We keep getting asked by piling contractors and rebar yards for a machine that makes round reinforcement cages: straight main bars plus a wire spiral, welded at the crossings. They tie them by hand today, which takes a crew most of a day for a big one. We'd build about 40 a year, each to one customer's order, and every customer has their own list of cage sizes. Build cost should stay under 90,000 euros, or the smaller yards go back to tying.

It has to make cages from 700 to 2,000 mm across and up to 12 m long, weighing up to 3 tonnes. Main bars are ribbed, 12 to 32 mm, up to 24 of them evenly spaced. The spiral is 6 to 12 mm wire off a coil. A 12 m cage with the spiral at 150 mm pitch should be welded within 30 minutes, whatever its diameter. A yard usually runs one diameter for days, so two people taking two hours to change over is fine.

It goes in a covered hall: dry, but full of rust and scale. Allow a bay 30 m by 8 m, including bar loading and the wire coil. An overhead crane lifts the finished cage out, so the cage must be free and carried by something when the hooks go on. Customers have 400 V three-phase, air at 6 bar and cooling water. People will be working all along it, so there must be an emergency stop wherever somebody stands to load, weld or clamp.

**Design reasoning**

**Turning something that isn't a cage yet**

At the start there are only loose bars. They need holding in a circle, turning, and drawing past a point where the wire is laid on and welded. I could hold the bars still and send a welder round them, but then the wire coil, the current and the water would all have to orbit a 2 m cage. So the cage turns and the welder stays put.

One driven wheel isn't enough. The first metres are unwelded bars and can't carry torque to the far end. I use two driven wheels: one fixed, through which the bars slide, and one on a carriage, which clamps their ends and draws them out. A shaft linking the two would have to follow 12.2 m of travel, so each wheel has its own motor, encoder and inverter.

With the carriage fully out, the tooling on the two wheels is 12,277 mm apart, enough for a 12 m cage. The bed is 15 m long, in three bolted 5 m sections, because 15 m won't go on an ordinary trailer.

Diameter could be set by 24 powered slides on each wheel. At 90,000 euros, and with one size running for days, they lose. Each size gets a pair of laser-cut templates, bolted to the spokes at one of eight radii from 360 to 1,060 mm. That also suits building to order, since a customer buys only the sizes on his list.

**A load that hangs outside its rollers**

The wheel is a rolled drum, 2,260 mm outside, with four box spokes. A toothed slewing ring of that size would cost too much at 40 machines a year. Instead two tyres run on flanged rollers at four stations, and a 16B chain pulls a 292-tooth ring laser cut in four segments. The tyres are turned to 2,310 mm after welding, so weld distortion doesn't reach the running surface.

The cage hangs 293 mm from the wheel's middle, while the tyres sit only 95 mm either side of it. Half a 3 t cage is 14.7 kN, so the near tyre sees 14.7 × 388/190 = 30 kN, plus about 3 kN of wheel weight. Shared by two rollers at 45°, that is 23 kN each. On the fixed wheel the cage can bear as far out as 360 mm, at the ends of the tooling, and half of the empty tube that holds the waiting bars comes on top, which makes about 30 kN. A 3208 bearing has a static rating of about 34 kN. The far tyre lifts, so the upper rollers hold the wheel down as well as centring it.

The housing is 10 mm S235 plate, 400 mm deep, split at axis height so that the wheel drops in from above. Both heads use the same pieces.

A 5.5 kW motor gives 36 N m. Through 9:1 and 292/19 that makes 5.0 kN m, or about 4.3 kN m after losses, at 10 r/min. A complete circle of bars is balanced and needs only about 1.6 kN m, to drag the lower ones round their troughs. A half-loaded one is not: a 12 m bar of 32 mm weighs 76 kg and pulls 0.74 kN m at 1 m radius. One wheel holds five such bars on one side, so bars must be loaded on opposite sides in turn. Somebody will forget, and twelve on one side pull like 7.7 at full radius: 5.7 kN m, or 41 N m at the motor. Each motor's brake is therefore ordered for 72 N m, twice the motor's torque, and the controller applies it as soon as a wheel runs back, or runs ahead once its heavy side is past the top.

**Pulling without tipping**

Dragging the full 3 t at a friction of 0.3 takes 8.8 kN, and the carriage's rolling resistance adds under 1 kN. A 1.5 kW motor, a 43:1 reducer, a 2:1 chain and two rack drives give 12 kN at 104 mm/s.

The pull acts 1,535 mm above the rails, a moment of 13.5 kN m. The carriage with its head weighs roughly 2.5 t. Even centred on its 970 mm wheelbase, that would resist only 11.9 kN m. Four track rollers therefore run under the racks and hold it down.

**Current into a turning wheel**

Each crossing needs about 8 kA for 40 ms, an estimate still to be tested. That must not pass through ball bearings. It goes from a copper roller through the crossing into a copper electrode under the bar, then to a copper ring on the template and out through a sprung bronze shoe. Fork, shoe, straightener and wire guides are insulated from the ram. The roller's pin and the shoe are water-cooled.

An 80 mm air cylinder at 5 bar presses the roller with 2.5 kN. A self-locking screw jack moves the ram with roller, shoe and straightener 650 mm, which is the difference in radius between the smallest and largest cage.

**Bars waiting, cage leaving**

Behind the fixed wheel, 12 m bars wait in four spoked separators on a turning tube, 450 × 6 mm. With all 24 of the heaviest bars on it, it weighs about 3.0 t over 12.6 m, so the bending moment is 46 kN m and the stress 50 MPa. Turning reverses that stress, so the welds' fatigue life must be calculated. The tube then sags about 18 mm. Bolted rigidly to the wheel, it would bend the spokes at every turn, so it hangs from a barrel coupling at one end and a pillow block at the other. Loading arms stand on one side only, and the welding unit and wire coil take the other.

Two hydraulic supports rise under the cage after the carriage has passed. With a 2,000 mm cage of 3 t, the middle lies 1.34 m from the first raised cradle and the cradles are 3.25 m apart, so about 1,770 kg rests on the first. Its cylinder gives 196 kN on a lever of about 179 mm. At the 2,000 mm cage, the worst position, that lifts 22 kN, against 17.7 kN for a rated 1,800 kg plus about 1.5 kN of arm and cradle. Light bars lie 1 mm under the folded cradles and catch them if a cylinder is taken out.

**Making and assembling it**

At 40 a year nothing repays a casting pattern or press tool. Frames are sawn sections and laser-cut plate, jig drilled and welded. Steel rollers, axles and pins are turned from C45 or alloy bar. Motors, reducers, chains, racks, bearings and cylinders are bought.

The bed is bolted up and levelled first, then come racks and supports. Each wheel is lowered into its lower housing, the chain closed, and the upper half set on. The templates follow, then the feed tube, welding unit and cables. Corner hatches give access to the upper rollers and the chain. Nine cables reach the carriage through a drag chain, and none goes onto a wheel.

**What holds and what doesn't**

- Diameter 700 to 2,000 mm: to be tested. The wheels and the welding slide reach it, but the waiting bars must bend a long way to their guides, as noted below. Only the 700 mm tooling is detailed so far.
- Length 12 m: met, 12,277 mm clear.
- 24 bars of 12 to 32 mm: to be tested. The guides have a 40 mm bore, but on the smallest cage a 32 mm bar can pass a spoke with only 0.7 mm to spare even when it runs straight, and one that comes in aslant may rub, so the spokes must become narrower.
- Wire of 6 to 12 mm: the straightener and roller groove take it. Weld quality is to be tested.
- 3 t cage: to be tested. The radial load stays within the roller bearings' static rating, but the pull along the axis also presses on the rollers' flanges and isn't in that sum and must be added. The roller's axle is a closer limit: 22.5 kN at the housing plate, 91 mm from the bearing's middle, bends its 40 mm journal with about 330 MPa, above the 305 MPa yield strength of normalised C45, so it is turned from 42CrMo4 bar, bought quenched and tempered: at 50 mm that yields at 650 MPa, C45 only at 370 MPa. With 30 kN always on a roller at 10 r/min, its bearing's calculated life is only about 600 h. Raised supports, lighter cages and slower turning stretch that, and it needs watching. By how much must be worked out before release, with larger bearings if buyers need more.
- 30 minutes: to be tested. 80 turns take 8 minutes at 10 r/min. If a 2,000 mm cage may pass the roller no faster than a 700 mm one, it turns at 3.5 r/min and takes 23 minutes.
- Bay 30 × 8 m: not shown yet. The machine takes 27.1 × 5.0 m with the welding slide drawn back. That leaves 3.0 m of width for the coil and a loading aisle, but the reel isn't in the model yet and has to be laid out.
- Two-hour changeover: to be tested.
- Cage free and carried for the crane: met at 12 m, missed below about 8 m and, for the heaviest cages, in between. The raised cradle nearer the fixed wheel ends 4.0 m from that wheel's tooling, so a shorter cage's middle isn't over it yet when the rear end comes free, and the cage tips or hangs from the carriage alone. Short cages must be welded in a row on bars of 8 to 12 m, lifted out together and cut apart. Buyers haven't agreed to that; otherwise a support is needed nearer the fixed wheel. A 3 t cage of 9 m, once free behind, rests almost wholly on the second cradle, rated 1,800 kg, so that needs a stronger support.
- 400 V, air and water: voltage and air met, the press needing 5 of the 6 bar. Buyers must say whether their supply bears welding pulses of 375 A; the water flow is still to be settled.
- Dry hall with rust and scale: to be tested. The machine as a whole is rated only IP20, which doesn't keep dust out, so the console is built for IP54. Open air slots and a panel screwed bare to the shell would let dust in past the fan's filter. The air therefore leaves through a second filter, and a foam rubber seal lies behind the panel, on the shell's lips and on a bar at top and bottom. Whether this keeps the dust out, and the fan still cools the console, has to be measured.
- Emergency stops: met but for one place. There are nine: on the console, the welding column, both heads, the four loading posts and the rear face of the fixed wheel's housing, on the loading side. That last one is for whoever steers bars into the wheel from behind. To reach the wheel he stands beside its motor, about 1.4 m from the axis and at most 0.6 m behind the housing. The stop is 1.15 m from the axis, so it is √(0.25² + 0.6²) = 0.65 m from him; the next on his side of the housing is about 2 m away. With the carriage drawn out, whoever frees clamps from the loading side is over 2.3 m from its stop, so one must be added there.
- 90,000 euros: not costed. Parts and hours still have to be priced.

Two more weak spots remain. The waiting bars don't lie on the cage's own circle: at the first separator, the centres of 32 mm bars sit between 666 and 944 mm from the axis. Over the last 2.6 m those of the smallest cage must flex inward by at least 316 mm, and the upper ones of the largest outward by up to 334 mm. The drag that this causes isn't in the 8.8 kN, and the travel drive has only about 2 kN to spare. If a sum for 32 mm bars shows more, the separators must follow the cage's circle or the drive must grow. The feed rack is one weldment about 3.7 m wide, so it travels as a wide load or is finished on site.

design.py (build123d, millimetres) builds the pieces and their assembly, and ends with product, the parts list, where each made piece names the folder of its shop programs. Its other words: bodies: what moves as one, the first standing still; joins: how the copies of a body hold; joints: a tree, each at 0 in the pose drawn; stops: copies that meet at the end of a range; loops: pins that close a linkage; couples: gears, screws, belts and cables; followers: pushed along until they touch; springs: their two ends; cables: drawn only; order: each copy with the way it comes from, and how far; show: about six seconds of the product at work; stands: false if it is held, hung or bolted down; mounted: what a wall, door or bench holds; yearly: how many are made in a year; spec: the ratings, loads, sizes and flows of such a product; drives: what moves each axis; tools: tool points with their payload. Part 1 of 5:

FILE: design.py
"""Twin-wheel rebar cage welding machine for cages of 700 to 2000 mm by 12 m.

x runs across the bed, y along it from the end plate, z up. Two like heads turn the cage: one stands
on the bed's far end, the other on a carriage that draws the cage out past the welding roller.
"""

import math
from types import SimpleNamespace as Sizes

from build123d import *


X, Y, Z = Vector(1, 0, 0), Vector(0, 1, 0), Vector(0, 0, 1)
LOW, HIGH = (Align.CENTER, Align.CENTER, Align.MIN), (Align.CENTER, Align.CENTER, Align.MAX)
SIDES = (1, -1)
CLEAR = {3: 3.4, 4: 4.5, 5: 5.5, 6: 6.6, 8: 9, 10: 11, 12: 13.5, 16: 17.5, 20: 22}  # clearance holes, ISO 273
SUNK = {8: (15, 9), 10: (18, 11)}  # counterbores for socket screws, DIN 974
SENSOR_D, SENSOR_L, SENSOR_GAP = 18, 70, 4  # M18 x 1 barrel
VENT, SLIP = 6, 0.3  # SLIP: play of a round piece in the plate that it is welded into

# Bed
BED_W, SECTION, SECTIONS = 2500, 5000, 3
BEAM_W, BEAM_H, BEAM_WALL = 100, 250, 10
FOOT_T, FOOT_W, FOOT_L, FOOT_TOE = 15, 200, 240, 125
END_T = 12
BED_L, BEAM_L, BEAM_IN, RAIL_Z = SECTIONS * SECTION, SECTION - 2 * END_T, BED_W / 2 - BEAM_W, FOOT_T + BEAM_H
FLANGE_W, FLANGE_BOLT, FLANGE_PITCH = 155, 130, 80
CROSS, CROSS_WALL, CROSS_Y = 80, 4, (110, 2900, 5110, 7700, 10110, 12700)
TRAY_W, TRAY_H, TRAY_WALL, TRAY_X = 200, 60, 4, 900
TRAY_Z = FOOT_T + CROSS
BAR, BAR_WALL, BAR_POST, BAR_Y = 40, 3, 100, (3250, 4600, 5970, 9220)
BAR_L, BAR_Z = 2 * TRAY_X - TRAY_W, TRAY_Z + BAR_POST
HANGER_NOSE, HANGER_H, HANGER_DEEP = 200, 65, 135
LUG_T, LUG_Z, BUFFER_IN, BUFFER_UP, BUFFER_D = 20, 60, 100, 140, 50
BUFFER_STUD = 28
TAB_W, TAB_H, TAB_T, TAB_HOLE = 50, 135, 6, 110

# Heads
AXIS_Z, MOVING_Y, FIXED_Y = 1800, 10400, 14400
HEAD_W, HEAD_D, HEAD_TOP, HEAD_SHOULDER, HEAD_CROWN, SKIN = BED_W, 400, 1270, 760, 810, 10
OPENING_R, WALL_BEND = 1135, 15
PAD_Z, PAD_T, PAD_W, PAD_L, BASE_T, BASE_D = 480, 20, 210, 580, 12, 540
HEAD_LOW, HEAD_IN = AXIS_Z - PAD_Z - PAD_T - BASE_T, HEAD_D - 2 * SKIN
SEAT_X, SEAT_Y, DOWEL_X, DOWEL_D = (1110, 1200), 238, 1155, 16
SHOULDER = [(HEAD_W / 2, 0), (HEAD_W / 2, HEAD_SHOULDER), (HEAD_CROWN, HEAD_TOP), (0, HEAD_TOP)]
SPLICE_W, SPLICE_H, SPLICE_T = 300, 320, 12
SPLICE_BOLTS = [(y, z) for y in (-100, 0, 100) for z in (50, 120)]
COVER_L, COVER_H, COVER_W, COVER_LIP, COVER_T, HATCH = 270, 60, 340, 45, 3, (240, 280)
COVER_SCREWS = [(u * (COVER_L / 2 + 30), v * 130) for u in SIDES for v in SIDES]
PEDESTAL_T, PEDESTAL_H = 12, PAD_Z - RAIL_Z
HOME_R, HOME_ANGLE, FLAG = 1156, 200, (24, 40, 15)
HEAD_STOP = (-1150, -650)  # an emergency stop on the face toward the other head, and one behind the fixed head

# Wheels
DRUM_R, DRUM_T = 1120, 10
TYRE_W, TYRE_T, TYRE_Y, TYRE_FOOT_W, TYRE_FOOT_T = 50, 25, 95, 60, 10
TYRE_R = DRUM_R + DRUM_T + TYRE_T
SPOKE_W, SPOKE_D, SPOKE_WALL, SPOKE_ROOT, SPOKES = 50, 80, 5, 70, 4
SPOKE_L, SPOKE_Y = DRUM_R - 0.3 - SPOKE_ROOT, HEAD_D / 2 - SPOKE_D
SPOKE_HOLES = [360 + 100 * k for k in range(8)]  # for the templates of 700 to 2000 cages
HUB_D, HUB_T, HUB_HOLE, HUB_PCD, HUB_BOLTS = 600, 15, 70, 340, 8
STATIONS, STATION_R, BAR_BORE = 24, 350, 40  # for ribbed bars of 12 to 32, which measure up to 36
STANDOFF_D, STANDOFF_L, STANDOFF_HOLE = 32, 46, 22
TEMPLATE_IN, TEMPLATE_OUT, TEMPLATE_T, TEMPLATE_Y = 280, 410, 12, HEAD_D / 2 + STANDOFF_L
SHANK_D, SLEEVE_D, GUIDE_L, GUIDE_BELL, GUIDE_NOSE = 50, 60, 75, 20, 12
CLAMP_D, CLAMP_L, CLAMP_SCREW, CLAMP_HEAD = 65, 55, 35, 50  # its M16 screw is drawn set for a bar of 25
CONTACT_R, CONTACT_T = 430, 12
ELECTRODE_L, ELECTRODE_W, ELECTRODE_H, ELECTRODE_IN, ELECTRODE_SCREW = 90, 30, 45, 290, 306
VEE_DEEP, VEE_ANGLE = 5.5, 120  # the electrode's groove seats every bar on two flanks

# Rollers, on double-row bearings 3208-2RS
ROLLER_D, ROLLER_FLANGE, ROLLER_LIP, ROLLER_TREAD, FLANGE_PLAY = 200, 224, 14, 60, 1
BEARING_D, BEARING_OD, BEARING_B, BEARING_LIP = 40, 80, 30.2, 72
BEARING_AT = ROLLER_LIP + (ROLLER_TREAD - BEARING_B) / 2
BORE_CLIP = Sizes(groove=83.5, slot=2.65, t=2.5, b=7, lug=8.5, hole=3, gap=10)  # DIN 472, 80
CLIPS = {  # DIN 471
    40: Sizes(groove=37.5, slot=1.85, t=1.75, b=4.4, lug=6, hole=2.5, gap=5.6, grams=6),
    25: Sizes(groove=23.9, slot=1.3, t=1.2, b=3, lug=4.4, hole=2, gap=4.2, grams=1.8)}
AXLE_D, AXLE_END, AXLE_LAND, AXLE_TAP = 50, 39, 6, 30
SHIM = Sizes(bore=25, outside=35, t=1)  # DIN 988; one at each end of an axle, picked to suit the welded gap
ROLLER_R, ROLLER_ANGLES, ROLLER_SET = TYRE_R + ROLLER_D / 2, (45, 135, 225, 315), 4
ROLLER_Y = TYRE_Y - TYRE_W / 2 - FLANGE_PLAY - ROLLER_LIP

# Chains, ISO 606 16B-1, and geared motors
PITCH, CHAIN_ROLLER, CHAIN_INNER, CHAIN_PLATES, CHAIN_H, CHAIN_WAIST, TOOTH_T, CHAIN_SET = 25.4, 15.88, 17.02, 7.5, 21, 17, 15, 10
RING_TEETH, RING_SEGMENTS, DRIVE_TEETH, RING_LINKS, DRIVE_R, DRIVE_ANGLE = 292, 4, 19, 310, 1512, 225
TENSIONER = Sizes(teeth=15, along=1360, slot=(175, 100), hub=22, ring=29)  # it wraps the drive sprocket by 122 to 149 degrees, and takes up more than a pair of links
SHAFT_TEETH, TRAVEL_TEETH, TRAVEL_LINKS, TRAVEL_RISE = 30, 15, 52, 8
POSE = 26 * 360 / RING_TEETH
WHEEL_RATIO, TRAVEL_RATIO = 9, 43
REDUCER = Sizes(flange=260, t=16, pcd=230, bolts=6, spigot=200, neck=170, ring=240, length=230, shaft=45, key=14, collar=8, end=57, teeth_at=50)
SPACER_T, CLAMP_RING_T, SPROCKET_WINDOW = 5, 12, 168
CHAIN_IN = REDUCER.teeth_at - SPACER_T
WHEEL_MOTOR = Sizes(flange=300, t=14, pcd=265, bolt=12, spigot=230, neck=220, shaft=38, end=80, key=10, body=258, length=385, top=188, box=120, brake=66)  # IEC 132 B5
TRAVEL_MOTOR = Sizes(flange=200, t=11, pcd=165, bolt=10, spigot=130, neck=130, shaft=24, end=50, key=8, body=174, length=283, top=134, box=98, brake=48)  # IEC 90 B5
SLIDE_MOTOR = Sizes(flange=200, t=11, pcd=165, bolt=10, spigot=130, neck=120, shaft=19, end=40, key=6, body=156, length=237, top=124, box=98, brake=0)  # IEC 80 B5
ENCODER_D, ENCODER_L, MOTOR_NECK = 58, 45, 55
WASHER_D, WASHER_T = 60, 6

# Carriage; y from the middle of its head
TRAVEL = (-8950, 3250)  # it leaves 12.27 m clear between clamp sleeves and electrodes
CARRIAGE_FRONT, CARRIAGE_REAR = -1420, PAD_L / 2
CHEEK_T, CHEEK_H, CHEEK_GAP = 15, 200, 160
CHEEK_IN, CHEEK_Z = BED_W / 2 - CHEEK_T - CHEEK_GAP, PAD_Z - CHEEK_H
FRAME, FRAME_WALL, FRAME_Y = 100, 5, (-1370, -600, -230, 230)
DECK_T, WHEEL_Y = 8, (-820, 150)
DECK_Z, WHEEL_Z = PAD_Z + DECK_T, RAIL_Z + ROLLER_D / 2
WHEEL_SHOULDER = BEAM_IN - FLANGE_PLAY - ROLLER_LIP + BEARING_AT - CHEEK_IN
PILLOW = Sizes(h=57.2, length=206, foot=60, bolts=159, g=21, body=38, bore=50, rim=62.5, ring=51.6, short=19, grub=42)  # UCP210
STAND, STAND_WALL, STAND_L, STAND_X = 100, 16, 230, (-1015, -300, 300, 1015)
SHAFT_D, SHAFT_Y, SHAFT_Z, SHAFT_SPROCKET_X = PILLOW.bore, -1180, DECK_Z + STAND + PILLOW.h, -40
MODULE, PINION_TEETH, IDLER_TEETH, BACKLASH, GEAR_W = 6, 20, 58, 0.3, 36
IDLER_Z = SHAFT_Z - MODULE * (PINION_TEETH + IDLER_TEETH) / 2
IDLER_BOSS, IDLER_BOSS_D, IDLER_BEARING = 8, 130, 9
BOSS_D, BOSS_L, CROSS_PIN = 80, 40, 16
GEAR_X = CHEEK_IN + CHEEK_GAP - WHEEL_SHOULDER + IDLER_BEARING - IDLER_BOSS  # the gears' outer face
RACK_W, RACK_H, RACK_TEETH, RACK_Y, RACK_SCREW_PITCH = 40, 50, 732, 100, 500
RACK_Z = IDLER_Z - MODULE * IDLER_TEETH / 2 + MODULE - RACK_H
RACK_SCREW_Z = RACK_Z + 18
FOLLOWER = Sizes(d=52, width=24, head=25.5, collar=31, stud=20, length=40.5, thread=17, pitch=1.5)  # track roller NUKR52
HOLD_T, HOLD_L, HOLD_Y, HOLD_PLAY = 20, 100, (-1290, -100), 0.5
HOLD_Z, HOLD_LOW, HOLD_TOP, HOLD_BOLT_Z, HOLD_BOLT_Y = RACK_Z - HOLD_PLAY - FOLLOWER.d / 2, 130, 375, 335, 25
HOLD_BOSS_D, HOLD_BOSS_L, HOLD_SPIGOT, HOLD_TAP = 45, 57, 35, 45
GUARD_L, GUARD_H, GUARD_W, GUARD_X = 390, 245, 100, 1125
CHAIN_GUARD_L, CHAIN_GUARD_H, CHAIN_GUARD_W, CHAIN_GUARD_Y = 670, 350, 70, -995
CHAIN_GUARD_X = -(SKIN + CHAIN_GUARD_W) / 2 - COVER_T
BRACKET_W, BRACKET_TOP, GUSSET_L, GUSSET_H, GUSSET_T = 320, 150, 170, 260, 12
BOX_W, BOX_D, BOX_H, BOX_X, BOX_Y, BOX_EAR = 200, 150, 270, 935, -780, 15
RISER_Y, RISER_W = -380, 90
DRAG_R, DRAG_H, DRAG_W, DRAG_SIDE, DRAG_PITCH, DRAG_Y, DRAG_ANCHOR = 110, 52, 188, 14, 58, 5440, 7800
TROUGH_H, GLIDE_W, GLIDE_H = 120, 30, 50  # where the chain's upper run comes down, it glides between high walls
GLIDE_L = 2 * SECTION - END_T - DRAG_ANCHOR

# Cage supports; y from the arm's pivot
SUPPORT_Y, PIVOT_Z, ARM_L, LIFT_STROKE = (7950, 11200), 250, 1650, 136
ARM_T, ARM_X, ARM_ROOT, ARM_TIP = 20, 70, 80, 60
ARM_HUB_D, ARM_HUB_BORE, ARM_HUB_L = 90, 42, 285
BUSH = Sizes(od=44, length=26, flange=53, wall=2)
PIN_D, PIN_PLAY, PIN_TIGHT, PIN_HOLE, PIN_END = 40, 0.05, 0.05, 40.3, 7
KEEPER_L, KEEPER_W, KEEPER_T, KEEPER_FLAT, KEEPER_PLAY = 80, 30, 8, 14, 0.25
KEEPER_BOLTS = [(s * 25, KEEPER_FLAT + KEEPER_W / 2) for s in SIDES]
CRANK_R, CRANK_ANGLE, CRANK_T, CRANK_X, CRANK_EYE = 180, 15, 20, 29, 45
LIFT = Sizes(bore=100, rod=56, tube=115, closed=450, eye=80, eye_w=57, neck=44, base=45, piston=80, gland=75)  # 100/56 x 150; it bottoms when the support is folded
LIFT_Z = 95
SIDE_T, SIDE_X = 15, ARM_HUB_L / 2 + BUSH.wall + 0.5
LINK_Y, LINK_Z, LINK_T, LINK_W, LINK_EYE, LINK_PIN, LINK_TIES, LINK_X = -70, 120, 15, 40, 30, 25, 3, SIDE_X + SIDE_T + 0.5
PIN_HEAD_D, PIN_HEAD_T = 35, 6
FLOOR_W, FLOOR_FRONT, FLOOR_REAR, FLOOR_T, BACK_Y, BACK_H = 460, -150, 650, 15, 600, 135
CRADLE_L, CRADLE_W, CRADLE_T, CRADLE_TOP, CRADLE_LOW, APRON_W, APRON_Z = 800, 730, 12, 315, 236, 290, 30
SCOOP_W, SCOOP_Z = 150, 285  # the front plate dips 30 below the smallest cage
CRADLE_TIE_Y, CRADLE_FLOOR_T, CRADLE_FLOOR_Z = -110, 5, 277
IDLE_D, IDLE_X, IDLE_Z, IDLE_SHAFT, IDLE_EAR, IDLE_TAP = 89, 210, 330, 30, 25, 28
PUMP_AT, PUMP_W, PUMP_D, PUMP_H = (-250, BED_L + 800), 450, 600, 380

# Feed rack
TUBE_D, TUBE_WALL, TUBE_L, TUBES, TUBE_START = 450, 6, 4100, 3, 180
TUBE_Y, TUBE_END = FIXED_Y - SPOKE_Y + HUB_T, TUBE_START + TUBES * TUBE_L  # the hub's face, from which the tube's ends count
HAND_HOLE, HAND_HOLE_R = 100, 135  # in the discs inside the tube
COUPLING = Sizes(flange=380, t=20, sleeve=280, length=100, barrels=220, hub=150, start=5, end=145, bore=90, tight=0.04)  # its hub is shrunk on
KEY = Sizes(w=25, h=14, length=125, sunk=9)  # DIN 6885 A
STUB_D, STUB_IN, STUB_COLLAR_L, STUB_BEARING, STUB_L = 100, 210, 80, 35, 75
TAIL_Y = TUBE_Y + TUBE_END + STUB_COLLAR_L + STUB_BEARING  # past the ends of 12 m bars that lie wholly behind the head
SEPARATOR_Y, SEPARATOR_PITCH, SEPARATORS = 16800, 2800, 4
DISC_D, DISC_T, ROD_D, ROD_WALL, ROD_IN, ROD_OUT, HOOP_R, HOOP_D = 640, 8, 32, 3, 240, 1000, 640, 20
RUNNER_X, RUNNER_Y, RUNNER_L, RUNNER_WALL = 700, 16400, 5350, 4
SILL_Z, STATION_AHEAD = FOOT_T + FRAME, 200
TROUGH_D, TROUGH_WALL, TROUGH_R, TROUGH_Z, TROUGH_LEG = 50, 3, ROD_OUT - 15, AXIS_Z, 50  # the rods reach 40 past the bars that lie in it
POST_X, OUTER_X, TABLE_Z = TROUGH_R + (TROUGH_D + CROSS) / 2, 2480, TROUGH_Z + TROUGH_LEG
TAIL_FOOT, TAIL_HEAD, TAIL_W, TAIL_D, TAIL_T = 620, 55, 260, 110, 20
TAIL_H = AXIS_Z - PILLOW.h - TAIL_T - SILL_Z - CROSS
TAIL_LEAN = math.degrees(math.atan2(TAIL_FOOT - TAIL_HEAD, TAIL_H))

# Welding unit; y from the welding plane
WELD_Y, SLIDE_STROKE, SLIDE_ENDS = FIXED_Y - 340, 650, (-660, 5)
BRUSH_Y = FIXED_Y - TEMPLATE_Y - TEMPLATE_T - CONTACT_T / 2 - WELD_Y
COLUMN, COLUMN_WALL, COLUMN_X, COLUMN_FOOT, PLATE_T = 200, 6, -1440, (340, 500), 20
TOP_Z, TOP_X, TOP_W = 1585, (-1730, -1150), 260
TOP_CLAMPS = [(sum(TOP_X) / 2 + s * 200, t * 95) for s in SIDES for t in SIDES]  # screws hold it on the mill through these holes
GUIDE_RAIL = Sizes(w=34, h=29, waist=25, pitch=80, holes=15, sink=12, height=55, gap=7.5, block=70, block_l=112, bolts=50)  # size 35
BLOCK_X, RAM_X, RAM_L, RAM_W = (-1260, -1620), -1730, 1220, 200
GUIDE_SEAT, SEAT_SPARE = 1, 2  # rail and blocks lie in milled seats, against the wall at -y
RAM_Z = TOP_Z + GUIDE_RAIL.height - 2 * GUIDE_SEAT
RAM_TOP = RAM_Z + PLATE_T
LIMIT_X, LIMIT_Y = (-1700, -1190), -75  # each switch meets a flag at one end of the ram
WELD_R, WELD_D, WELD_W, WELD_RIM, WELD_GROOVE, GROOVE_R = 360, 220, 29.6, 18, 3, 6  # for wires of 6 to 12
JOURNAL_D, JOURNAL_PLAY, ROLLER_BUSH_D, GREASE_WAY, GREASE_R = 50, 0.1, 55, 3, 19.5  # the play is that of the bush before it is pressed in
FORK_T, FORK_H, FORK_REACH, BLOCK_L, BLOCK_W, BLOCK_LOW, BLOCK_HIGH, FORK_BOLT, BLOCK_SCREW = 12, 70, 150, 40, 30, 90, 145, 18, 65
INSULATOR_T, SLEEVE_OD, SLEEVE_HEAD, SLEEVE_T = 10, 14, 24, 4
PRESS = Sizes(length=104, w=96, gap=10, stroke=50, out=35, bolts=(36, 36), tap=20)  # compact air cylinder ISO 21287, 80 x 50
ROD_BUSH = Sizes(bore=13, neck=18, flange=28, t=4, hole=20, recess=32, web=5, play=0.2)  # it lets the piston rod float in the fork plate
SADDLE_X, SADDLE_L, SADDLE_W, SADDLE_SPAN, FORK_PLATE_W, FORK_PLATE_H = -658, 196, 76, 116, 76, 2 * BLOCK_LOW + 10
FORK_RAIL = Sizes(x=SADDLE_X + PRESS.stroke / 2 - PRESS.out, y=-75, length=280, holes=4, tap=17, corner=6)  # size 35; it takes the spiral wire's pull
SADDLE_TOP = RAM_TOP + GUIDE_RAIL.height - 2 * GUIDE_SEAT + PLATE_T
WELD_X = -WELD_R - WELD_D / 2
BLOCK_BACK = WELD_X - FORK_REACH - BLOCK_L / 2
UPRIGHT_X = BLOCK_BACK - INSULATOR_T - PLATE_T - PRESS.gap - PRESS.out - PRESS.length
UPRIGHT_H, CROSSING_PROUD, WIRE_Z = 260, 16, AXIS_Z - WELD_D / 2 - WELD_GROOVE
EYELET, WIRE_POST = Sizes(bore=16, outside=26, flange=32, t=4), (70, 55)
STRAIGHTENER = Sizes(x=-1130, length=400, w=170, base=12, roll=70, roll_h=22, pitch=80, side=38, bolt=60)
STRAIGHTENER_PAD, SHOULDER_WASHER = 5, Sizes(bore=8.4, sleeve=12, length=10, flange=20, t=3)
PORTAL_X, PORTAL_H, PORTAL_WINDOW, PORTAL_HOLE = -1560, 320, (210, 135), 95
JACK = Sizes(length=100, w=150, h=130, screw=30, lead=6, ratio=8, worm=45, wheel=74, bolts=(55, 50), lantern=140, head=90, head_t=12, head_pcd=66, stop=45)
JACK_OUT = UPRIGHT_X - PLATE_T - PORTAL_X
SHOE_L, SHOE_W, SHOE_D, SHOE_HORN, SHOE_WATER, SHOE_LUG, BRUSH_PLAY = 150, 30, 70, 5, 16, 55, 10
STEM_D, STEM_L, STEM_PITCH, STEM_THREAD = 16, 120, 50, 18  # shoulder screws ISO 7379
HOLDER_L, HOLDER_W, HOLDER_H, HOLDER_BORE, SPRING_SEAT = STEM_L - 2 * BRUSH_PLAY, 40, 190, 16.5, 40
HOLDER_X = -CONTACT_R - SHOE_D - BRUSH_PLAY
SPRING_D, SPRING_WIRE, SPRING_L = 24, 2.5, SPRING_SEAT + BRUSH_PLAY
WATER_BORE, WATER_TAP = 8.5, 14
EARTH_D, EARTH_L = 25, 20
SHELF_Z, SHELF_L, SHELF_W, SHELF_T, SHELF_X = 1000, 580, 400, 15, -1485
TRANSFORMER = Sizes(w=380, d=420, h=400, foot=60, bolts=(150, 245), terminal=(70, -140))
WELD_SWITCH = Sizes(w=180, h=260, d=170, z=330, bolts=(60, 145))  # the welding contactor

# Console
CONSOLE_X, CONSOLE_Y, CONSOLE_W, CONSOLE_D, CONSOLE_H, CONSOLE_T, CONSOLE_LIP, PLINTH = 2120, 12850, 520, 420, 1035, 2, 30, 60
CONSOLE_PLAN = [(CONSOLE_W / 2 - CONSOLE_LIP, 0), (CONSOLE_W / 2, 0), (CONSOLE_W / 2, CONSOLE_D), (-CONSOLE_W / 2, CONSOLE_D), (-CONSOLE_W / 2, 0), (CONSOLE_LIP - CONSOLE_W / 2, 0)]
LID_T, BEACON_AT, OUTLET, OUTLET_Z, SUPPLY_CABLE = 3, (190, 90), (450, 70), 55, 36
PANEL_X, PANEL_Z, STRIP_W, STRIP_T, SEAL_T = CONSOLE_W / 2 - 18, [60 + k * (CONSOLE_H - 120) / 4 for k in range(5)], 20, 6, 2
PANEL_SCREWS = [(s * PANEL_X, z) for s in SIDES for z in PANEL_Z]
PANEL_SILLS = (STRIP_W / 2, CONSOLE_H - STRIP_W / 2)
SEAL_SCREWS = PANEL_SCREWS + [(0, z) for z in PANEL_SILLS]
SCREEN, SCREEN_Z, BUTTON_Z, BUTTON_HOLE = (270, 210), 830, 640, 22.5  # buttons of 22 mm, IEC 60947-5-1
SCREEN_SCREWS = [(u * (SCREEN[0] / 2 - 7), v * (SCREEN[1] / 2 - 7)) for u in SIDES for v in SIDES]
BUTTONS = {"Start button": -160, "Stop button": -90, "Reset button": -20, "Pilot lamp": 50, "Emergency stop": 140}
MOUNT_Y, MOUNT_Z, MOUNT_H, MOUNT_T = 400, 130, 880, 5
FAN, FAN_Y, FAN_Z, FILTER_AT, RIM_T = 120, 230, 440, (190, CONSOLE_H - 130), 6
FAN_SCREWS = [(u * (FAN / 2 + 10), v * (FAN / 2 + 10)) for u in SIDES for v in SIDES]
HANDLE, HANDLE_Z = 60, 680
HANDLE_SCREWS = [(u * (HANDLE / 2 + 10), v * (HANDLE / 2 + 10)) for u in SIDES for v in SIDES]
GROMMET_SCREWS = [(u * (OUTLET[0] / 2 + 10), v * OUTLET[1] / 2) for u in SIDES for v in SIDES]
GEAR = {  # width, height, depth and places on the mounting plate
    "Wheel inverter": (130, 250, 180, [(-150, 720), (0, 720)]), "Power supply": (85, 125, 130, [(112, 720)]), "Safety relay": (68, 100, 115, [(193, 720)]),
    "Small inverter": (90, 160, 150, [(-170, 440), (-60, 440)]), "Controller": (170, 100, 80, [(140, 440)]),
    "Main breaker": (140, 240, 100, [(-145, 170)]), "Contactor": (55, 90, 100, [(-25, 170), (45, 170)]), "Terminal strip": (160, 50, 50, [(140, 55)]),
    "Drive breaker": (54, 90, 75, [(2, 305)]), "Wheel breaker": (54, 90, 75, [(58, 305), (114, 305)]), "Small breaker": (54, 90, 75, [(170, 305)]), "Fuse block": (26, 90, 75, [(213, 305)]),
    "Control breaker": (54, 90, 75, [(99, 573)]), "Pump breaker": (45, 90, 90, [(152, 573)]), "Small contactor": (45, 70, 85, [(202, 573), (20, 450)])}
BOARD_W, BOARD_H, BOARD_T, BOARD_AT, BOARD_LIFT = 130, 90, 2.4, (155, 170), 10
BOARD_ROW, BOARD_CHANNEL, BOARD_SUPPLY_X = BOARD_H / 2 - 7, 12, -47
OUTPUTS = ("main wheel brake", "pulling wheel brake", "travel brake", "lift 1 up", "lift 1 down", "lift 2 up", "lift 2 down", "air valve", "beacon")
OUTPUT_X = [(k - (len(OUTPUTS) - 1) / 2) * BOARD_CHANNEL for k in range(len(OUTPUTS))]
BOARD_HOLES = [(u * (BOARD_W / 2 - 5), v * (BOARD_H / 2 - 5)) for u in SIDES for v in SIDES]
STOP_BOX, STOP_EAR, STOP_Z = 68, 42, 1300


# ---------------------------------------------------------------- shared sketches and features

def on(origin, x, z):
    """The place whose x and z axes point these ways."""
    return Plane(origin, x_dir=x, z_dir=z).location


def facing(origin, z):
    return on(origin, Y if abs(z.X) > 0.99 else X - z * z.X, z)


def polar(r, angle):
    return r * math.cos(math.radians(angle)), r * math.sin(math.radians(angle))


def circle_of(r, count, start=0):
    return [polar(r, start + k * 360 / count) for k in range(count)]


def corners(x, y):
    return [(u * x, v * y) for u in SIDES for v in SIDES]


def holes(d, *points):
    """Round holes in the sketch being drawn."""
    with Locations(*points):
        Circle(d / 2, mode=Mode.SUBTRACT)


def bores(d, depth, into, *points):
    """Holes drilled into the part being built, from these points."""
    with Locations(*[facing(p, into) for p in points]):
        Cylinder(d / 2, depth, align=LOW, mode=Mode.SUBTRACT)


def rounds(d, start, end, mode=Mode.ADD):
    """A cylinder on the z axis of the part being built."""
    with Locations((0, 0, (start + end) / 2)):
        Cylinder(d / 2, abs(end - start), mode=mode)


def outline(*points, radius=0):
    """A polygon in the sketch being drawn, with rounded corners."""
    with BuildSketch(mode=Mode.PRIVATE) as shape:
        Polygon(*points, align=None)
        if radius:
            fillet(shape.vertices(), radius)
    add(shape.sketch)


def turned(*profile):
    """A solid of revolution about z through (diameter, z)."""
    with BuildPart() as part:
        with BuildSketch(Plane.XZ):
            Polygon(*[(d / 2, z) for d, z in profile], align=None)
        revolve(axis=Axis.Z)
    return part.part


def box_bar(w, h, wall, length, vent=False):
    """Hollow section along x from 0; one that is welded shut at both ends has a vent below."""
    with BuildPart() as part:
        with BuildSketch(Plane.YZ):
            RectangleRounded(w, h, 1.5 * wall)
            RectangleRounded(w - 2 * wall, h - 2 * wall, 0.5 * wall, mode=Mode.SUBTRACT)
        extrude(amount=length)
        if vent:
            bores(VENT, wall, Z, (length / 2, 0, -h / 2))
    return part.part


def round_bar(d, wall, length):
    with BuildPart() as part:
        with BuildSketch(Plane.YZ):
            Circle(d / 2)
            if wall:
                Circle(d / 2 - wall, mode=Mode.SUBTRACT)
        extrude(amount=length)
    return part.part


def strip(profile, t, r):
    """The section of folded sheet that lies to the left of a line of corners; r is the inner radius."""
    points = [Vector(*p) for p in profile]
    lefts = [Z.cross(b - a).normalized() for a, b in zip(points, points[1:])]
    others = [points[0] + lefts[0] * t, *[p + (a + b) * (t / (1 + a.dot(b))) for p, a, b in zip(points[1:], lefts, lefts[1:])], points[-1] + lefts[-1] * t]
    with BuildSketch() as section:
        Polygon(*points, *reversed(others), align=None)
        for k, (a, b) in enumerate(zip(lefts, lefts[1:]), 1):
            outer, inner = (points[k], others[k]) if a.cross(b).Z > 0 else (others[k], points[k])
            fillet(section.vertices().sort_by_distance(outer)[0], r + t)
            fillet(section.vertices().sort_by_distance(inner)[0], r)
    return section.sketch


def hat(length, height, lip):
    return [(length / 2 + lip, COVER_T), (length / 2, COVER_T), (length / 2, height), (-length / 2, height), (-length / 2, COVER_T), (-length / 2 - lip, COVER_T)]


def face_through(path):
    """The face inside a closed run of lines (two points) and arcs (three)."""
    return Face(Wire([Edge.make_line(*p) if len(p) == 2 else Edge.make_three_point_arc(*p) for p in path]))


def pitch_radius(teeth):
    return PITCH / 2 / math.sin(math.pi / teeth)


def chain_gap(teeth, k):
    """Tip, seat end, floor, seat end and tip of a sprocket's k-th tooth gap; the first lies on +x."""
    seat, half, tip = 0.51 * CHAIN_ROLLER, math.radians(69), 5
    u, v = -seat * math.cos(half), seat * math.sin(half)
    wide = v + (tip - u) / math.tan(half)
    return [Vector(pitch_radius(teeth) + a, b).rotate(Axis.Z, k * 360 / teeth) for a, b in ((tip, -wide), (u, -v), (-seat, 0), (u, v), (tip, wide))]


def sprocket_face(teeth):
    gaps = [chain_gap(teeth, k) for k in range(teeth)]
    return face_through([run for g, h in zip(gaps, gaps[1:] + gaps[:1]) for run in (g[:2], g[1:4], g[3:], (g[4], h[0]))])


def gear_face(teeth):
    """Involute teeth of 20 degrees with the root that a hob leaves; the first tooth lies on +x."""
    pitch, lean, nose = MODULE * teeth / 2, math.radians(20), 0.25 * MODULE
    base, sunk = pitch * math.cos(lean), 1.25 * MODULE - nose
    flat = (math.pi * MODULE + 2 * BACKLASH) / 4 - sunk * math.tan(lean) - nose / math.cos(lean)
    flank = []  # radius and angle from the tooth's middle, from the root up
    for slope in map(math.radians, (90, 60, 40, 27, 20)):
        x, y = sunk / math.tan(slope) + nose * math.cos(slope), pitch - sunk - nose * math.sin(slope)
        flank.append((math.hypot(x, y), math.pi / teeth - math.atan2(x, y) + (sunk / math.tan(slope) - flat) / pitch))
    first, last = [math.sqrt((r / base) ** 2 - 1) for r in (flank[-1][0], pitch + MODULE)]
    for roll in [first + (last - first) * k / 4 for k in range(1, 5)]:
        flank.append((base * math.hypot(1, roll), (math.pi * MODULE - 2 * BACKLASH) / 4 / pitch + math.tan(lean) - lean - roll + math.atan(roll)))
    tooth = [*[(r, -a) for r, a in flank], (pitch + MODULE, 0), *reversed(flank), (flank[0][0], math.pi / teeth)]
    points = [Vector(*polar(r, math.degrees(a) + k * 360 / teeth)) for k in range(teeth) for r, a in tooth]
    return face_through([(points[k], points[k + 1], points[(k + 2) % len(points)]) for k in range(0, len(points), 2)])


def chain_legs(wheels):
    """For sprockets (centre, teeth) in a chain's order: the ways in which it comes and goes, and its wrap and the free run after it, in pitches.
    The teeth of a sprocket outside the loop count as negative."""
    ways, runs = [], []
    for (a, m), (b, n) in zip(wheels, wheels[1:] + wheels[:1]):
        lean = math.asin((pitch_radius(m) - pitch_radius(n)) / (b - a).length)
        ways.append(math.degrees(math.atan2((b - a).Y, (b - a).X) - lean))
        runs.append((b - a).length * math.cos(lean) / PITCH)
    return [Sizes(centre=centre, teeth=n, comes=ways[k - 1], goes=ways[k], wrap=(ways[k - 1] - ways[k]) * n / 360 % abs(n), run=runs[k]) for k, (centre, n) in enumerate(wheels)]


def chain_length(legs):
    return sum(leg.wrap + leg.run for leg in legs)


def taut(links, slack, tight, wheels):
    """The legs of a chain at the setting, between slack and tight, at which its sprockets draw it taut."""
    while abs(tight - slack) > 1e-6:
        middle = (slack + tight) / 2
        slack, tight = (middle, tight) if chain_length(chain_legs(wheels(middle))) < links else (slack, middle)
    return chain_legs(wheels(tight))


def chain_start(legs, phase):
    """How far round the first sprocket the first pin lies, in pitches, with a tooth gap at the angle phase."""
    return (legs[0].comes + 90 - phase) * legs[0].teeth / 360 % 1


def gap_angle(legs, phase, k):
    """The angle at which the k-th sprocket then has a tooth gap."""
    return legs[k].comes + math.copysign(90, legs[k].teeth) - (chain_start(legs, phase) - chain_length(legs[:k])) * 360 / legs[k].teeth


RING_DRIVE = taut(RING_LINKS, *TENSIONER.slot, lambda aside: [(Vector(), RING_TEETH), (Vector(TENSIONER.along, aside), -TENSIONER.teeth), (DRIVE_R * X, DRIVE_TEETH)])
TRAVEL_DRIVE = taut(TRAVEL_LINKS, pitch_radius(SHAFT_TEETH), TRAVEL_LINKS * PITCH, lambda centres: [(Vector(), SHAFT_TEETH), (centres * X, TRAVEL_TEETH)])
RACK_ROLL = (MOVING_Y + SHAFT_Y - RACK_Y) % (math.pi * MODULE)
IDLER_TOOTH = (-Z).rotate(Axis.X, -math.degrees(2 * RACK_ROLL / MODULE / IDLER_TEETH))
PINION_TOOTH = (-Z).rotate(Axis.X, math.degrees(2 * RACK_ROLL / MODULE / PINION_TEETH) + 180 / PINION_TEETH)
RING_PHASE, SHAFT_PHASE = POSE - DRIVE_ANGLE, math.degrees(math.atan2(PINION_TOOTH.Z, PINION_TOOTH.Y)) - TRAVEL_RISE
TRAVEL_AT = Vector(0, SHAFT_Y, SHAFT_Z) + Vector(0, *polar(TRAVEL_DRIVE[1].centre.X, TRAVEL_RISE))
CRANK_PIN = Vector(0, CRANK_R * math.sin(math.radians(CRANK_ANGLE)), PIVOT_Z - CRANK_R * math.cos(math.radians(CRANK_ANGLE)))
LIFT_PIN = Vector(0, CRANK_PIN.Y + math.sqrt(LIFT.closed ** 2 - (LIFT_Z - CRANK_PIN.Z) ** 2), LIFT_Z)
CORNER_WAY = (Vector(*SHOULDER[2]) - Vector(*SHOULDER[1])).normalized()
CORNER, CORNER_OUT = (Vector(*SHOULDER[1]) + Vector(*SHOULDER[2])) / 2, CORNER_WAY.cross(Z)


# ---------------------------------------------------------------- bed

def make_bed_beam():
    count = SECTION // RACK_SCREW_PITCH
    with BuildPart() as part:
        add(box_bar(BEAM_W, BEAM_H, BEAM_WALL, BEAM_L))
        bores(12, BEAM_WALL, -Y, *[(BEAM_L / 2 + (k - (count - 1) / 2) * RACK_SCREW_PITCH, BEAM_W / 2, RACK_SCREW_Z - FOOT_T - BEAM_H / 2) for k in range(count)])  # M12 for the rack
    return part.part


def make_cross_member():
    return box_bar(CROSS, CROSS, CROSS_WALL, 2 * BEAM_IN, vent=True)


def make_end_plate():
    with BuildPart() as part:
        with BuildSketch():
            RectangleRounded(BED_W, BEAM_H, 3)
        extrude(amount=END_T)
    return part.part


def make_joint_flange():
    with BuildPart() as part:
        with BuildSketch():
            RectangleRounded(FLANGE_W, BEAM_H, 1.5 * BEAM_WALL, align=(Align.MIN, Align.CENTER))
            holes(CLEAR[16], *[(FLANGE_BOLT, k * FLANGE_PITCH) for k in (-1, 0, 1)])
        extrude(amount=END_T)
    return part.part


def make_foot():
    with BuildPart() as part:
        with BuildSketch():
            outline((0, 0), (FOOT_TOE, 0), (FOOT_W, FOOT_L - 80), (FOOT_W, FOOT_L), (0, FOOT_L), radius=6)
            holes(CLEAR[20], (FOOT_W - 40, FOOT_L - 40))  # M20 floor anchor
        extrude(amount=FOOT_T)
    return part.part


def channel(height):
    with BuildPart() as part:
        with BuildSketch(Plane.YZ):
            Rectangle(TRAY_W, height, align=(Align.CENTER, Align.MIN))
            with Locations((0, TRAY_WALL)):
                Rectangle(TRAY_W - 2 * TRAY_WALL, height, align=(Align.CENTER, Align.MIN), mode=Mode.SUBTRACT)
        extrude(amount=BEAM_L)
    return part.part


def make_tray():
    return channel(TRAY_H)


def make_chain_trough():
    return channel(TROUGH_H)


def make_glide_bar():  # carries the drag chain's upper run beyond the end of the lower one
    return box_bar(GLIDE_W, GLIDE_H, BAR_WALL, GLIDE_L)


def make_cross_bar():
    return box_bar(BAR, BAR, BAR_WALL, BAR_L)


def make_bar_post():
    return box_bar(BAR, BAR, BAR_WALL, BAR_POST)


def make_hanger_plate():
    far = BAR_Y[1] - BAR_Y[0] + BAR / 2
    with BuildPart() as part:
        with BuildSketch():
            outline((-HANGER_NOSE, 0), (-HANGER_NOSE, -HANGER_H), (far - 470, -HANGER_H), (far - 270, -HANGER_DEEP), (far + 20, -HANGER_DEEP), (far + 20, 0), radius=10)
            holes(PIN_HOLE, (far - 60, -70), (far - 200, -70))  # for a third support
        extrude(amount=END_T)
    return part.part


def make_stop_lug():
    reach, top, riser, low = BUFFER_IN + 35, BUFFER_UP + 35, BUFFER_IN - 30, BUFFER_UP - 40
    with BuildPart() as part:
        with BuildSketch():
            outline((0, 0), (reach, 0), (reach, top), (riser, top), (riser, low), (0, low), radius=5)
            holes(10, (BUFFER_IN, BUFFER_UP))
        extrude(amount=LUG_T)
    return part.part


def make_sensor_tab():
    with BuildPart() as part:
        with BuildSketch():
            RectangleRounded(TAB_W, TAB_H, 4, align=(Align.CENTER, Align.MIN))
            holes(SENSOR_D + 0.5, (0, TAB_HOLE))
        extrude(amount=TAB_T)
    return part.part


def make_pedestal_plate():
    with BuildPart() as part:
        with BuildSketch():
            Rectangle(BED_W, PEDESTAL_H)
            with GridLocations(660, 1, 3, 1):
                SlotOverall(520, 110, mode=Mode.SUBTRACT)
        extrude(amount=PEDESTAL_T)
    return part.part


def make_pedestal_rib():
    with BuildPart() as part:
        with BuildSketch():
            Rectangle(HEAD_D - 2 * PEDESTAL_T, PEDESTAL_H)
        extrude(amount=PEDESTAL_T)
    return part.part


def make_seat_pad():
    with BuildPart() as part:
        with BuildSketch():
            with Locations(((BED_W - PAD_W) / 2, 0)):
                RectangleRounded(PAD_W, PAD_L, 5)
            holes(20, *[(x, s * SEAT_Y) for x in SEAT_X for s in SIDES])
            holes(DOWEL_D, (DOWEL_X, -SEAT_Y))
        extrude(amount=PAD_T)
    return part.part


# ---------------------------------------------------------------- housing

def make_housing_base():
    with BuildPart() as part:
        with BuildSketch():
            RectangleRounded(HEAD_W, BASE_D, 10)
            with GridLocations(900, 1, 2, 1):
                SlotOverall(750, 240, mode=Mode.SUBTRACT)  # scale and dirt fall through
            holes(CLEAR[20], *[p for x in SEAT_X for p in corners(x, SEAT_Y)])
            holes(DOWEL_D, (DOWEL_X, -SEAT_Y), (-DOWEL_X, SEAT_Y))
        extrude(amount=BASE_T)
    return part.part


def reducer_seat(at, angle):
    """Window and slots, in the sketch being drawn, in which a reducer shifts to tension its chain."""
    with Locations(at):
        SlotCenterToCenter(2 * CHAIN_SET, SPROCKET_WINDOW, rotation=angle, mode=Mode.SUBTRACT)
        with Locations(*circle_of(REDUCER.pcd / 2, REDUCER.bolts, angle + 30)):
            SlotCenterToCenter(2 * CHAIN_SET, CLEAR[10], rotation=angle, mode=Mode.SUBTRACT)


def reducer_ring(t, hole):
    with BuildPart() as part:
        with BuildSketch():
            Circle(REDUCER.flange / 2)
            holes(REDUCER.spigot + 0.5, (0, 0))
            holes(hole, *circle_of(REDUCER.pcd / 2, REDUCER.bolts, 30))
        extrude(amount=t)
    return part.part


def make_reducer_spacer():  # takes the reducer's spigot
    return reducer_ring(SPACER_T, CLEAR[10])


def make_clamp_ring():
    return reducer_ring(CLAMP_RING_T, 10)


def lower_face(drive):
    with BuildPart() as part:
        with BuildSketch():
            Rectangle(HEAD_W, HEAD_LOW, align=(Align.CENTER, Align.MAX))
            Circle(OPENING_R, mode=Mode.SUBTRACT)
            holes(20.5, *[polar(ROLLER_R, a) for a in ROLLER_ANGLES[2:]])
            if drive:
                reducer_seat(polar(DRIVE_R, DRIVE_ANGLE), DRIVE_ANGLE)
                with Locations(Vector(TENSIONER.along, sum(TENSIONER.slot) / 2).rotate(Axis.Z, DRIVE_ANGLE)):  # for the chain's tensioner
                    SlotCenterToCenter(TENSIONER.slot[0] - TENSIONER.slot[1], 20.5, rotation=DRIVE_ANGLE + 90, mode=Mode.SUBTRACT)
                holes(SENSOR_D + 0.5, polar(HOME_R, HOME_ANGLE))
            holes(5, *[(HEAD_STOP[0], HEAD_STOP[1] + s * STOP_EAR) for s in SIDES])
        extrude(amount=SKIN)
    return part.part


def make_lower_face():
    return lower_face(drive=False)


def make_drive_face():
    return lower_face(drive=True)


def make_upper_face():
    with BuildPart() as part:
        with BuildSketch() as face:
            Polygon(*SHOULDER[:3], *[(-x, y) for x, y in reversed(SHOULDER[:3])], align=None)
            fillet(face.vertices().filter_by(lambda v: v.Y > 1), WALL_BEND + SKIN)
            Circle(OPENING_R, mode=Mode.SUBTRACT)
            for angle in ROLLER_ANGLES[:2]:  # the upper rollers are set down onto the tyres
                with Locations(polar(ROLLER_R, angle)):
                    SlotCenterToCenter(2 * ROLLER_SET, 20.5, rotation=angle, mode=Mode.SUBTRACT)
        extrude(amount=SKIN)
    return part.part


def make_lower_wall():
    with BuildPart() as part:
        with BuildSketch():
            Rectangle(HEAD_IN, HEAD_LOW, align=(Align.CENTER, Align.MAX))
        extrude(amount=SKIN)
    return part.part


def make_shoulder_wall():
    with BuildPart() as part:
        extrude(strip(SHOULDER, SKIN, WALL_BEND), amount=HEAD_IN / 2, both=True)
        with BuildSketch(Plane(CORNER, x_dir=CORNER_WAY, z_dir=CORNER_OUT)):
            RectangleRounded(*HATCH, 20)  # to grease the chain and set the roller
            with Locations(*COVER_SCREWS):
                Circle(3)
        extrude(amount=-SKIN, mode=Mode.SUBTRACT)
        bores(10, SKIN, -X, *[(HEAD_W / 2, z, y) for y, z in SPLICE_BOLTS])
    return part.part


def make_splice_plate():
    with BuildPart() as part:
        with BuildSketch():
            RectangleRounded(SPLICE_W, SPLICE_H, 15)
            holes(CLEAR[10], *SPLICE_BOLTS)
        extrude(amount=SPLICE_T)
    return part.part


def make_corner_cover():
    with BuildPart() as part:
        extrude(strip(hat(COVER_L, COVER_H, COVER_LIP), COVER_T, COVER_T), amount=COVER_W / 2, both=True)
        bores(CLEAR[6], COVER_T, Y, *[(u, 0, v) for u, v in COVER_SCREWS])
    return part.part


def hat_end(length, height, notch=0, at=0, short=0):
    with BuildPart() as part:
        with BuildSketch() as end:
            Rectangle(length, height, align=(Align.CENTER, Align.MIN))
            fillet(end.vertices().group_by(Axis.Y)[-1], 2 * COVER_T)
            if notch:
                with Locations((at, 0)):
                    SlotCenterToCenter(2 * notch, BOSS_D + 10, rotation=90, mode=Mode.SUBTRACT)
            if short:
                with Locations((length / 2, 0)):
                    Rectangle(2 * short, 3 * height, mode=Mode.SUBTRACT)
        extrude(amount=COVER_T)
    return part.part


def make_cover_end():
    return hat_end(COVER_L, COVER_H)


# ---------------------------------------------------------------- wheel

def half_ring(inner, t, width):
    with BuildPart() as part:
        with BuildSketch():
            Circle(inner + t)
            Circle(inner, mode=Mode.SUBTRACT)
            Rectangle(4 * inner, 2 * inner, align=(Align.CENTER, Align.MAX), mode=Mode.SUBTRACT)
        extrude(amount=width / 2, both=True)
    return part.part


def make_drum_half():
    return half_ring(DRUM_R, DRUM_T, HEAD_D)


def make_tyre_half():  # the foot takes the welds; tread and flanks are turned true on the welded wheel
    with BuildPart() as part:
        add(half_ring(DRUM_R + DRUM_T, TYRE_FOOT_T, TYRE_FOOT_W))
        add(half_ring(DRUM_R + DRUM_T, TYRE_T, TYRE_W))
    return part.part


def make_ring_segment():
    count, span = RING_TEETH // RING_SEGMENTS, 360 / RING_SEGMENTS
    gaps = [chain_gap(RING_TEETH, k) for k in range(count + 1)]
    foot = [Vector(*polar(DRUM_R + DRUM_T, a)) for a in (span, span / 2, 0)]
    ends = [Vector(*polar(pitch_radius(RING_TEETH), a)) for a in (0, span)]
    halfway = lambda centre, a, b: centre + ((a + b) / 2 - centre).normalized() * (a - centre).length
    first, last = gaps[0], gaps[-1]
    path = [(foot[2], first[2]), (first[2], halfway(ends[0], first[2], first[3]), first[3])]
    for g, h in zip(gaps, gaps[1:]):
        path += [g[3:], (g[4], h[0]), h[:2], (h[1], halfway(ends[1], h[1], h[2]), h[2]) if h is last else h[1:4]]
    with BuildPart() as part:
        extrude(face_through(path + [(last[2], foot[0]), foot]), amount=TOOTH_T, dir=Z)
    return part.part


def make_home_flag():
    with BuildPart() as part:
        with BuildSketch():
            RectangleRounded(*FLAG[:2], 3)
        extrude(amount=FLAG[2])
    return part.part


def make_spoke():
    with BuildPart() as part:
        add(box_bar(SPOKE_W, SPOKE_D, SPOKE_WALL, SPOKE_L))
        bores(CLEAR[12], SPOKE_WALL, Z, *[(r - SPOKE_ROOT, 0, -SPOKE_D / 2) for r in SPOKE_HOLES])
        bores(STANDOFF_HOLE, SPOKE_WALL, -Z, *[(r - SPOKE_ROOT, 0, SPOKE_D / 2) for r in SPOKE_HOLES])
    return part.part


def hub_bolts():
    return circle_of(HUB_PCD / 2, HUB_BOLTS, 180 / HUB_BOLTS)


def make_hub_disc():
    with BuildPart() as part:
        with BuildSketch():
            Circle(HUB_D / 2)
            holes(HUB_HOLE, (0, 0))
            holes(16, *hub_bolts())
        extrude(amount=HUB_T)
    return part.part


def make_standoff():  # its spigot reaches the spoke's far wall, so that the bolt can't crush the tube
    spigot, end = STANDOFF_HOLE - 0.2, SPOKE_WALL - SPOKE_D
    return turned((CLEAR[12], end), (spigot - 1, end), (spigot, end + 0.5), (spigot, 0), (STANDOFF_D, 0), (STANDOFF_D, STANDOFF_L - 0.5), (STANDOFF_D - 1, STANDOFF_L), (CLEAR[12], STANDOFF_L))


def station_ring(outer, t, bolt_hole):
    with BuildPart() as part:
        with BuildSketch():
            Circle(outer)
            Circle(TEMPLATE_IN, mode=Mode.SUBTRACT)
            holes(SHANK_D + SLIP, *circle_of(STATION_R, STATIONS, 180 / STATIONS))
            holes(CLEAR[12], *circle_of(ELECTRODE_SCREW, STATIONS, 180 / STATIONS))
            holes(bolt_hole, *circle_of(SPOKE_HOLES[0], SPOKES))
        extrude(amount=t)
    return part.part


def make_template():  # the one for 700 cages
    return station_ring(TEMPLATE_OUT, TEMPLATE_T, 12)


def make_contact_ring():  # its rim is milled true for the shoe
    return station_ring(CONTACT_R, CONTACT_T, CLEAR[12])


def make_guide_tube():  # z = 0 is the bell mouth
    return turned((SLEEVE_D - 4, 0), (SLEEVE_D - 1, 0), (SLEEVE_D, 0.5), (SLEEVE_D, GUIDE_BELL - 5), (SHANK_D, GUIDE_BELL), (SHANK_D, GUIDE_L - 1), (SHANK_D - 2, GUIDE_L), (BAR_BORE, GUIDE_L), (BAR_BORE, GUIDE_BELL))


def make_clamp_sleeve():  # z = 0 is the shoulder
    with BuildPart() as part:
        add(turned((BAR_BORE, -TEMPLATE_T), (SHANK_D - 2, -TEMPLATE_T), (SHANK_D, 1 - TEMPLATE_T), (SHANK_D, 0), (CLAMP_D, 0), (CLAMP_D, CLAMP_L - 1), (CLAMP_D - 2, CLAMP_L), (BAR_BORE + 10, CLAMP_L), (BAR_BORE, CLAMP_L - 5)))
        bores(16, CLAMP_D / 2, -X, (CLAMP_D / 2, 0, CLAMP_SCREW))
    return part.part


def make_electrode():  # x runs along the bar and z outward; chromium-zirconium copper
    with BuildPart() as part:
        Box(ELECTRODE_L, ELECTRODE_W, ELECTRODE_H, align=(Align.MIN, Align.CENTER, Align.CENTER))
        with Locations((0, 0, STATION_R - SHANK_D / 2 - ELECTRODE_IN - ELECTRODE_H / 2)):  # the step passes under the guide tube's nose
            Box(GUIDE_NOSE + 1, ELECTRODE_W, ELECTRODE_H, align=(Align.MIN, Align.CENTER, Align.MIN), mode=Mode.SUBTRACT)
        with BuildSketch(Plane.YZ):
            flank = VEE_DEEP * math.tan(math.radians(VEE_ANGLE / 2))
            Polygon((-flank, ELECTRODE_H / 2), (0, ELECTRODE_H / 2 - VEE_DEEP), (flank, ELECTRODE_H / 2), align=None)
        extrude(amount=ELECTRODE_L, dir=X, mode=Mode.SUBTRACT)
        bores(12, 25, X, (0, 0, ELECTRODE_SCREW - ELECTRODE_IN - ELECTRODE_H / 2))
    return part.part


# ---------------------------------------------------------------- rollers and axles

def bearing_seat(at, width):
    """The bore's profile from z = width down to 0: lip, seat, circlip groove and lead-in."""
    return [(BEARING_LIP, width), (BEARING_LIP, at + BEARING_B), (BEARING_OD, at + BEARING_B), (BEARING_OD, at), (BORE_CLIP.groove, at), (BORE_CLIP.groove, at - BORE_CLIP.slot), (BEARING_OD, at - BORE_CLIP.slot), (BEARING_OD, 1), (BEARING_OD + 2, 0)]

def make_flanged_roller():
    width = ROLLER_LIP + ROLLER_TREAD
    return turned((ROLLER_FLANGE - 2, 0), (ROLLER_FLANGE, 1), (ROLLER_FLANGE, ROLLER_LIP - 2), (ROLLER_FLANGE - 4, ROLLER_LIP), (ROLLER_D, ROLLER_LIP), (ROLLER_D, width - 2), (ROLLER_D - 4, width), *bearing_seat(BEARING_AT, width))


def journal(shoulder, end):
    """An axle's profile from its shoulder out to its tapped end."""
    clip, seat = CLIPS[BEARING_D], shoulder + BEARING_B
    return [(AXLE_D, shoulder - 0.5), (AXLE_D - 1, shoulder), (BEARING_D, shoulder), (BEARING_D, seat), (clip.groove, seat), (clip.groove, seat + clip.slot), (BEARING_D, seat + clip.slot),
            (BEARING_D, seat + AXLE_LAND), (AXLE_END, seat + AXLE_LAND + 2), (AXLE_END, end - 1), (AXLE_END - 2, end), (20, end), (20, end - AXLE_TAP), (0, end - AXLE_TAP)]


def make_roller_axle():
    half = journal(ROLLER_Y + BEARING_AT, HEAD_IN / 2 - SHIM.t)
    return turned(*[(d, -z) for d, z in reversed(half)], *half)


def make_wheel_axle():
    return turned((0, SHIM.t + AXLE_TAP), (20, SHIM.t + AXLE_TAP), (20, SHIM.t), (AXLE_D - 2, SHIM.t), (AXLE_D, SHIM.t + 1), *journal(WHEEL_SHOULDER, CHEEK_GAP - SHIM.t))


# ---------------------------------------------------------------- carriage

def make_carriage_cheek():
    with BuildPart() as part:
        with BuildSketch():
            outline((CARRIAGE_FRONT, CHEEK_Z), (CARRIAGE_REAR, CHEEK_Z), (CARRIAGE_REAR, PAD_Z), (CARRIAGE_FRONT, PAD_Z))
            holes(20.5, (SHAFT_Y, IDLER_Z), *[(y, WHEEL_Z) for y in WHEEL_Y])
            holes(16, *[(y + s * HOLD_BOLT_Y, HOLD_BOLT_Z) for y in HOLD_Y for s in SIDES])
        extrude(amount=CHEEK_T)
    return part.part


def make_cheek_end():
    with BuildPart() as part:
        with BuildSketch():
            Rectangle(CHEEK_GAP, CHEEK_H)
        extrude(amount=CHEEK_T)
    return part.part


def make_frame_tube():
    return box_bar(FRAME, FRAME, FRAME_WALL, 2 * (CHEEK_IN - CHEEK_T), vent=True)


def guard_screws(length, width):
    return corners(length / 2 + 30, width / 4)


def box_screws():
    return corners(BOX_W / 2 - 25, BOX_D / 2 + BOX_EAR)


def make_deck():
    with BuildPart() as part:
        with BuildSketch():
            outline((-BED_W / 2, CARRIAGE_FRONT), (BED_W / 2, CARRIAGE_FRONT), (BED_W / 2, -PAD_L / 2), (-BED_W / 2, -PAD_L / 2), radius=5)
            with Locations(*[(s * (GEAR_X - GEAR_W / 2), SHAFT_Y) for s in SIDES]):
                RectangleRounded(GEAR_W + 24, MODULE * IDLER_TEETH, 8, mode=Mode.SUBTRACT)
            with Locations((TRAY_X, RISER_Y)):
                SlotOverall(TRAY_W, RISER_W, mode=Mode.SUBTRACT)
            holes(6, *[(s * GUARD_X + v, SHAFT_Y + u) for u, v in guard_screws(GUARD_L, GUARD_W) for s in SIDES])
            holes(6, *[(CHAIN_GUARD_X + v, CHAIN_GUARD_Y + u) for u, v in guard_screws(CHAIN_GUARD_L, CHAIN_GUARD_W)])
            holes(8, *[(BOX_X + x, BOX_Y + y) for x, y in box_screws()])
        extrude(amount=DECK_T)
    return part.part


def make_bearing_stand():
    with BuildPart() as part:
        add(box_bar(STAND, STAND, STAND_WALL, STAND_L))
        bores(16, STAND_WALL, -Z, *[(STAND_L / 2 + s * PILLOW.bolts / 2, 0, STAND / 2) for s in SIDES])
    return part.part


def make_motor_bracket():
    low = DECK_Z - TRAVEL_AT.Z
    with BuildPart() as part:
        with BuildSketch():
            outline((-BRACKET_W / 2, low), (BRACKET_W / 2, low), (BRACKET_W / 2, 70), (80, BRACKET_TOP), (-80, BRACKET_TOP), (-BRACKET_W / 2, 70), radius=4)
            reducer_seat((0, 0), TRAVEL_RISE)
        extrude(amount=SKIN)
    return part.part


def make_gusset():
    with BuildPart() as part:
        with BuildSketch():
            outline((12, 0), (GUSSET_L, 0), (GUSSET_L, 20), (20, GUSSET_H), (0, GUSSET_H), (0, 12))
        extrude(amount=GUSSET_T)
    return part.part


def make_hold_down():
    with BuildPart() as part:
        with BuildSketch():
            outline((-HOLD_L / 2, HOLD_LOW), (HOLD_L / 2, HOLD_LOW), (HOLD_L / 2, HOLD_TOP), (-HOLD_L / 2, HOLD_TOP), radius=8)
            holes(HOLD_SPIGOT + SLIP, (0, HOLD_Z))
            holes(CLEAR[16], *[(s * HOLD_BOLT_Y, HOLD_BOLT_Z) for s in SIDES])
        extrude(amount=HOLD_T)
    return part.part


def make_hold_down_boss():  # holds a track roller under the rack; z = 0 is the shoulder
    back, floor = 5 - HOLD_T, HOLD_BOSS_L - HOLD_TAP
    return turned((0, back), (HOLD_SPIGOT - 2, back), (HOLD_SPIGOT, back + 1), (HOLD_SPIGOT, 0), (HOLD_BOSS_D, 0), (HOLD_BOSS_D, HOLD_BOSS_L - 1), (HOLD_BOSS_D - 2, HOLD_BOSS_L),
                  (FOLLOWER.stud + 1, HOLD_BOSS_L), (FOLLOWER.stud, HOLD_BOSS_L - 0.5), (FOLLOWER.stud, floor), (0, floor))


def shaft_pins():
    """Where the cross pins lie along the cross shaft."""
    return [*[s * (GEAR_X - GEAR_W - BOSS_L / 2) for s in SIDES], SHAFT_SPROCKET_X - TOOTH_T / 2 - BOSS_L]


def make_cross_shaft():
    with BuildPart() as part:
        add(round_bar(SHAFT_D, 0, 2 * GEAR_X))
        bores(CROSS_PIN, SHAFT_D, -Z, *[(GEAR_X + x, 0, SHAFT_D / 2) for x in shaft_pins()])
    return part.part


def make_pinion():
    with BuildPart() as part:
        extrude(gear_face(PINION_TEETH), amount=GEAR_W, dir=Z)
        add(turned((0, GEAR_W), (BOSS_D, GEAR_W), (BOSS_D, GEAR_W + BOSS_L - 1), (BOSS_D - 2, GEAR_W + BOSS_L), (0, GEAR_W + BOSS_L)))
        add(turned((0, 0), (SHAFT_D, 0), (SHAFT_D, GEAR_W + BOSS_L - 1), (SHAFT_D + 2, GEAR_W + BOSS_L), (0, GEAR_W + BOSS_L)), mode=Mode.SUBTRACT)
        bores(CROSS_PIN, BOSS_D, -X, (BOSS_D / 2, 0, GEAR_W + BOSS_L / 2))
    return part.part


def make_idler_gear():
    width = IDLER_BOSS + GEAR_W
    with BuildPart() as part:
        extrude(Pos(0, 0, IDLER_BOSS) * gear_face(IDLER_TEETH), amount=GEAR_W, dir=Z)
        rounds(IDLER_BOSS_D, 0, IDLER_BOSS)
        add(turned((0, 0), (0, width), *bearing_seat(IDLER_BEARING, width)), mode=Mode.SUBTRACT)
    return part.part


def make_shaft_sprocket():
    with BuildPart() as part:
        with BuildSketch():
            add(sprocket_face(SHAFT_TEETH))
            holes(BOSS_D - 10 + SLIP, (0, 0))
        extrude(amount=TOOTH_T)
    return part.part
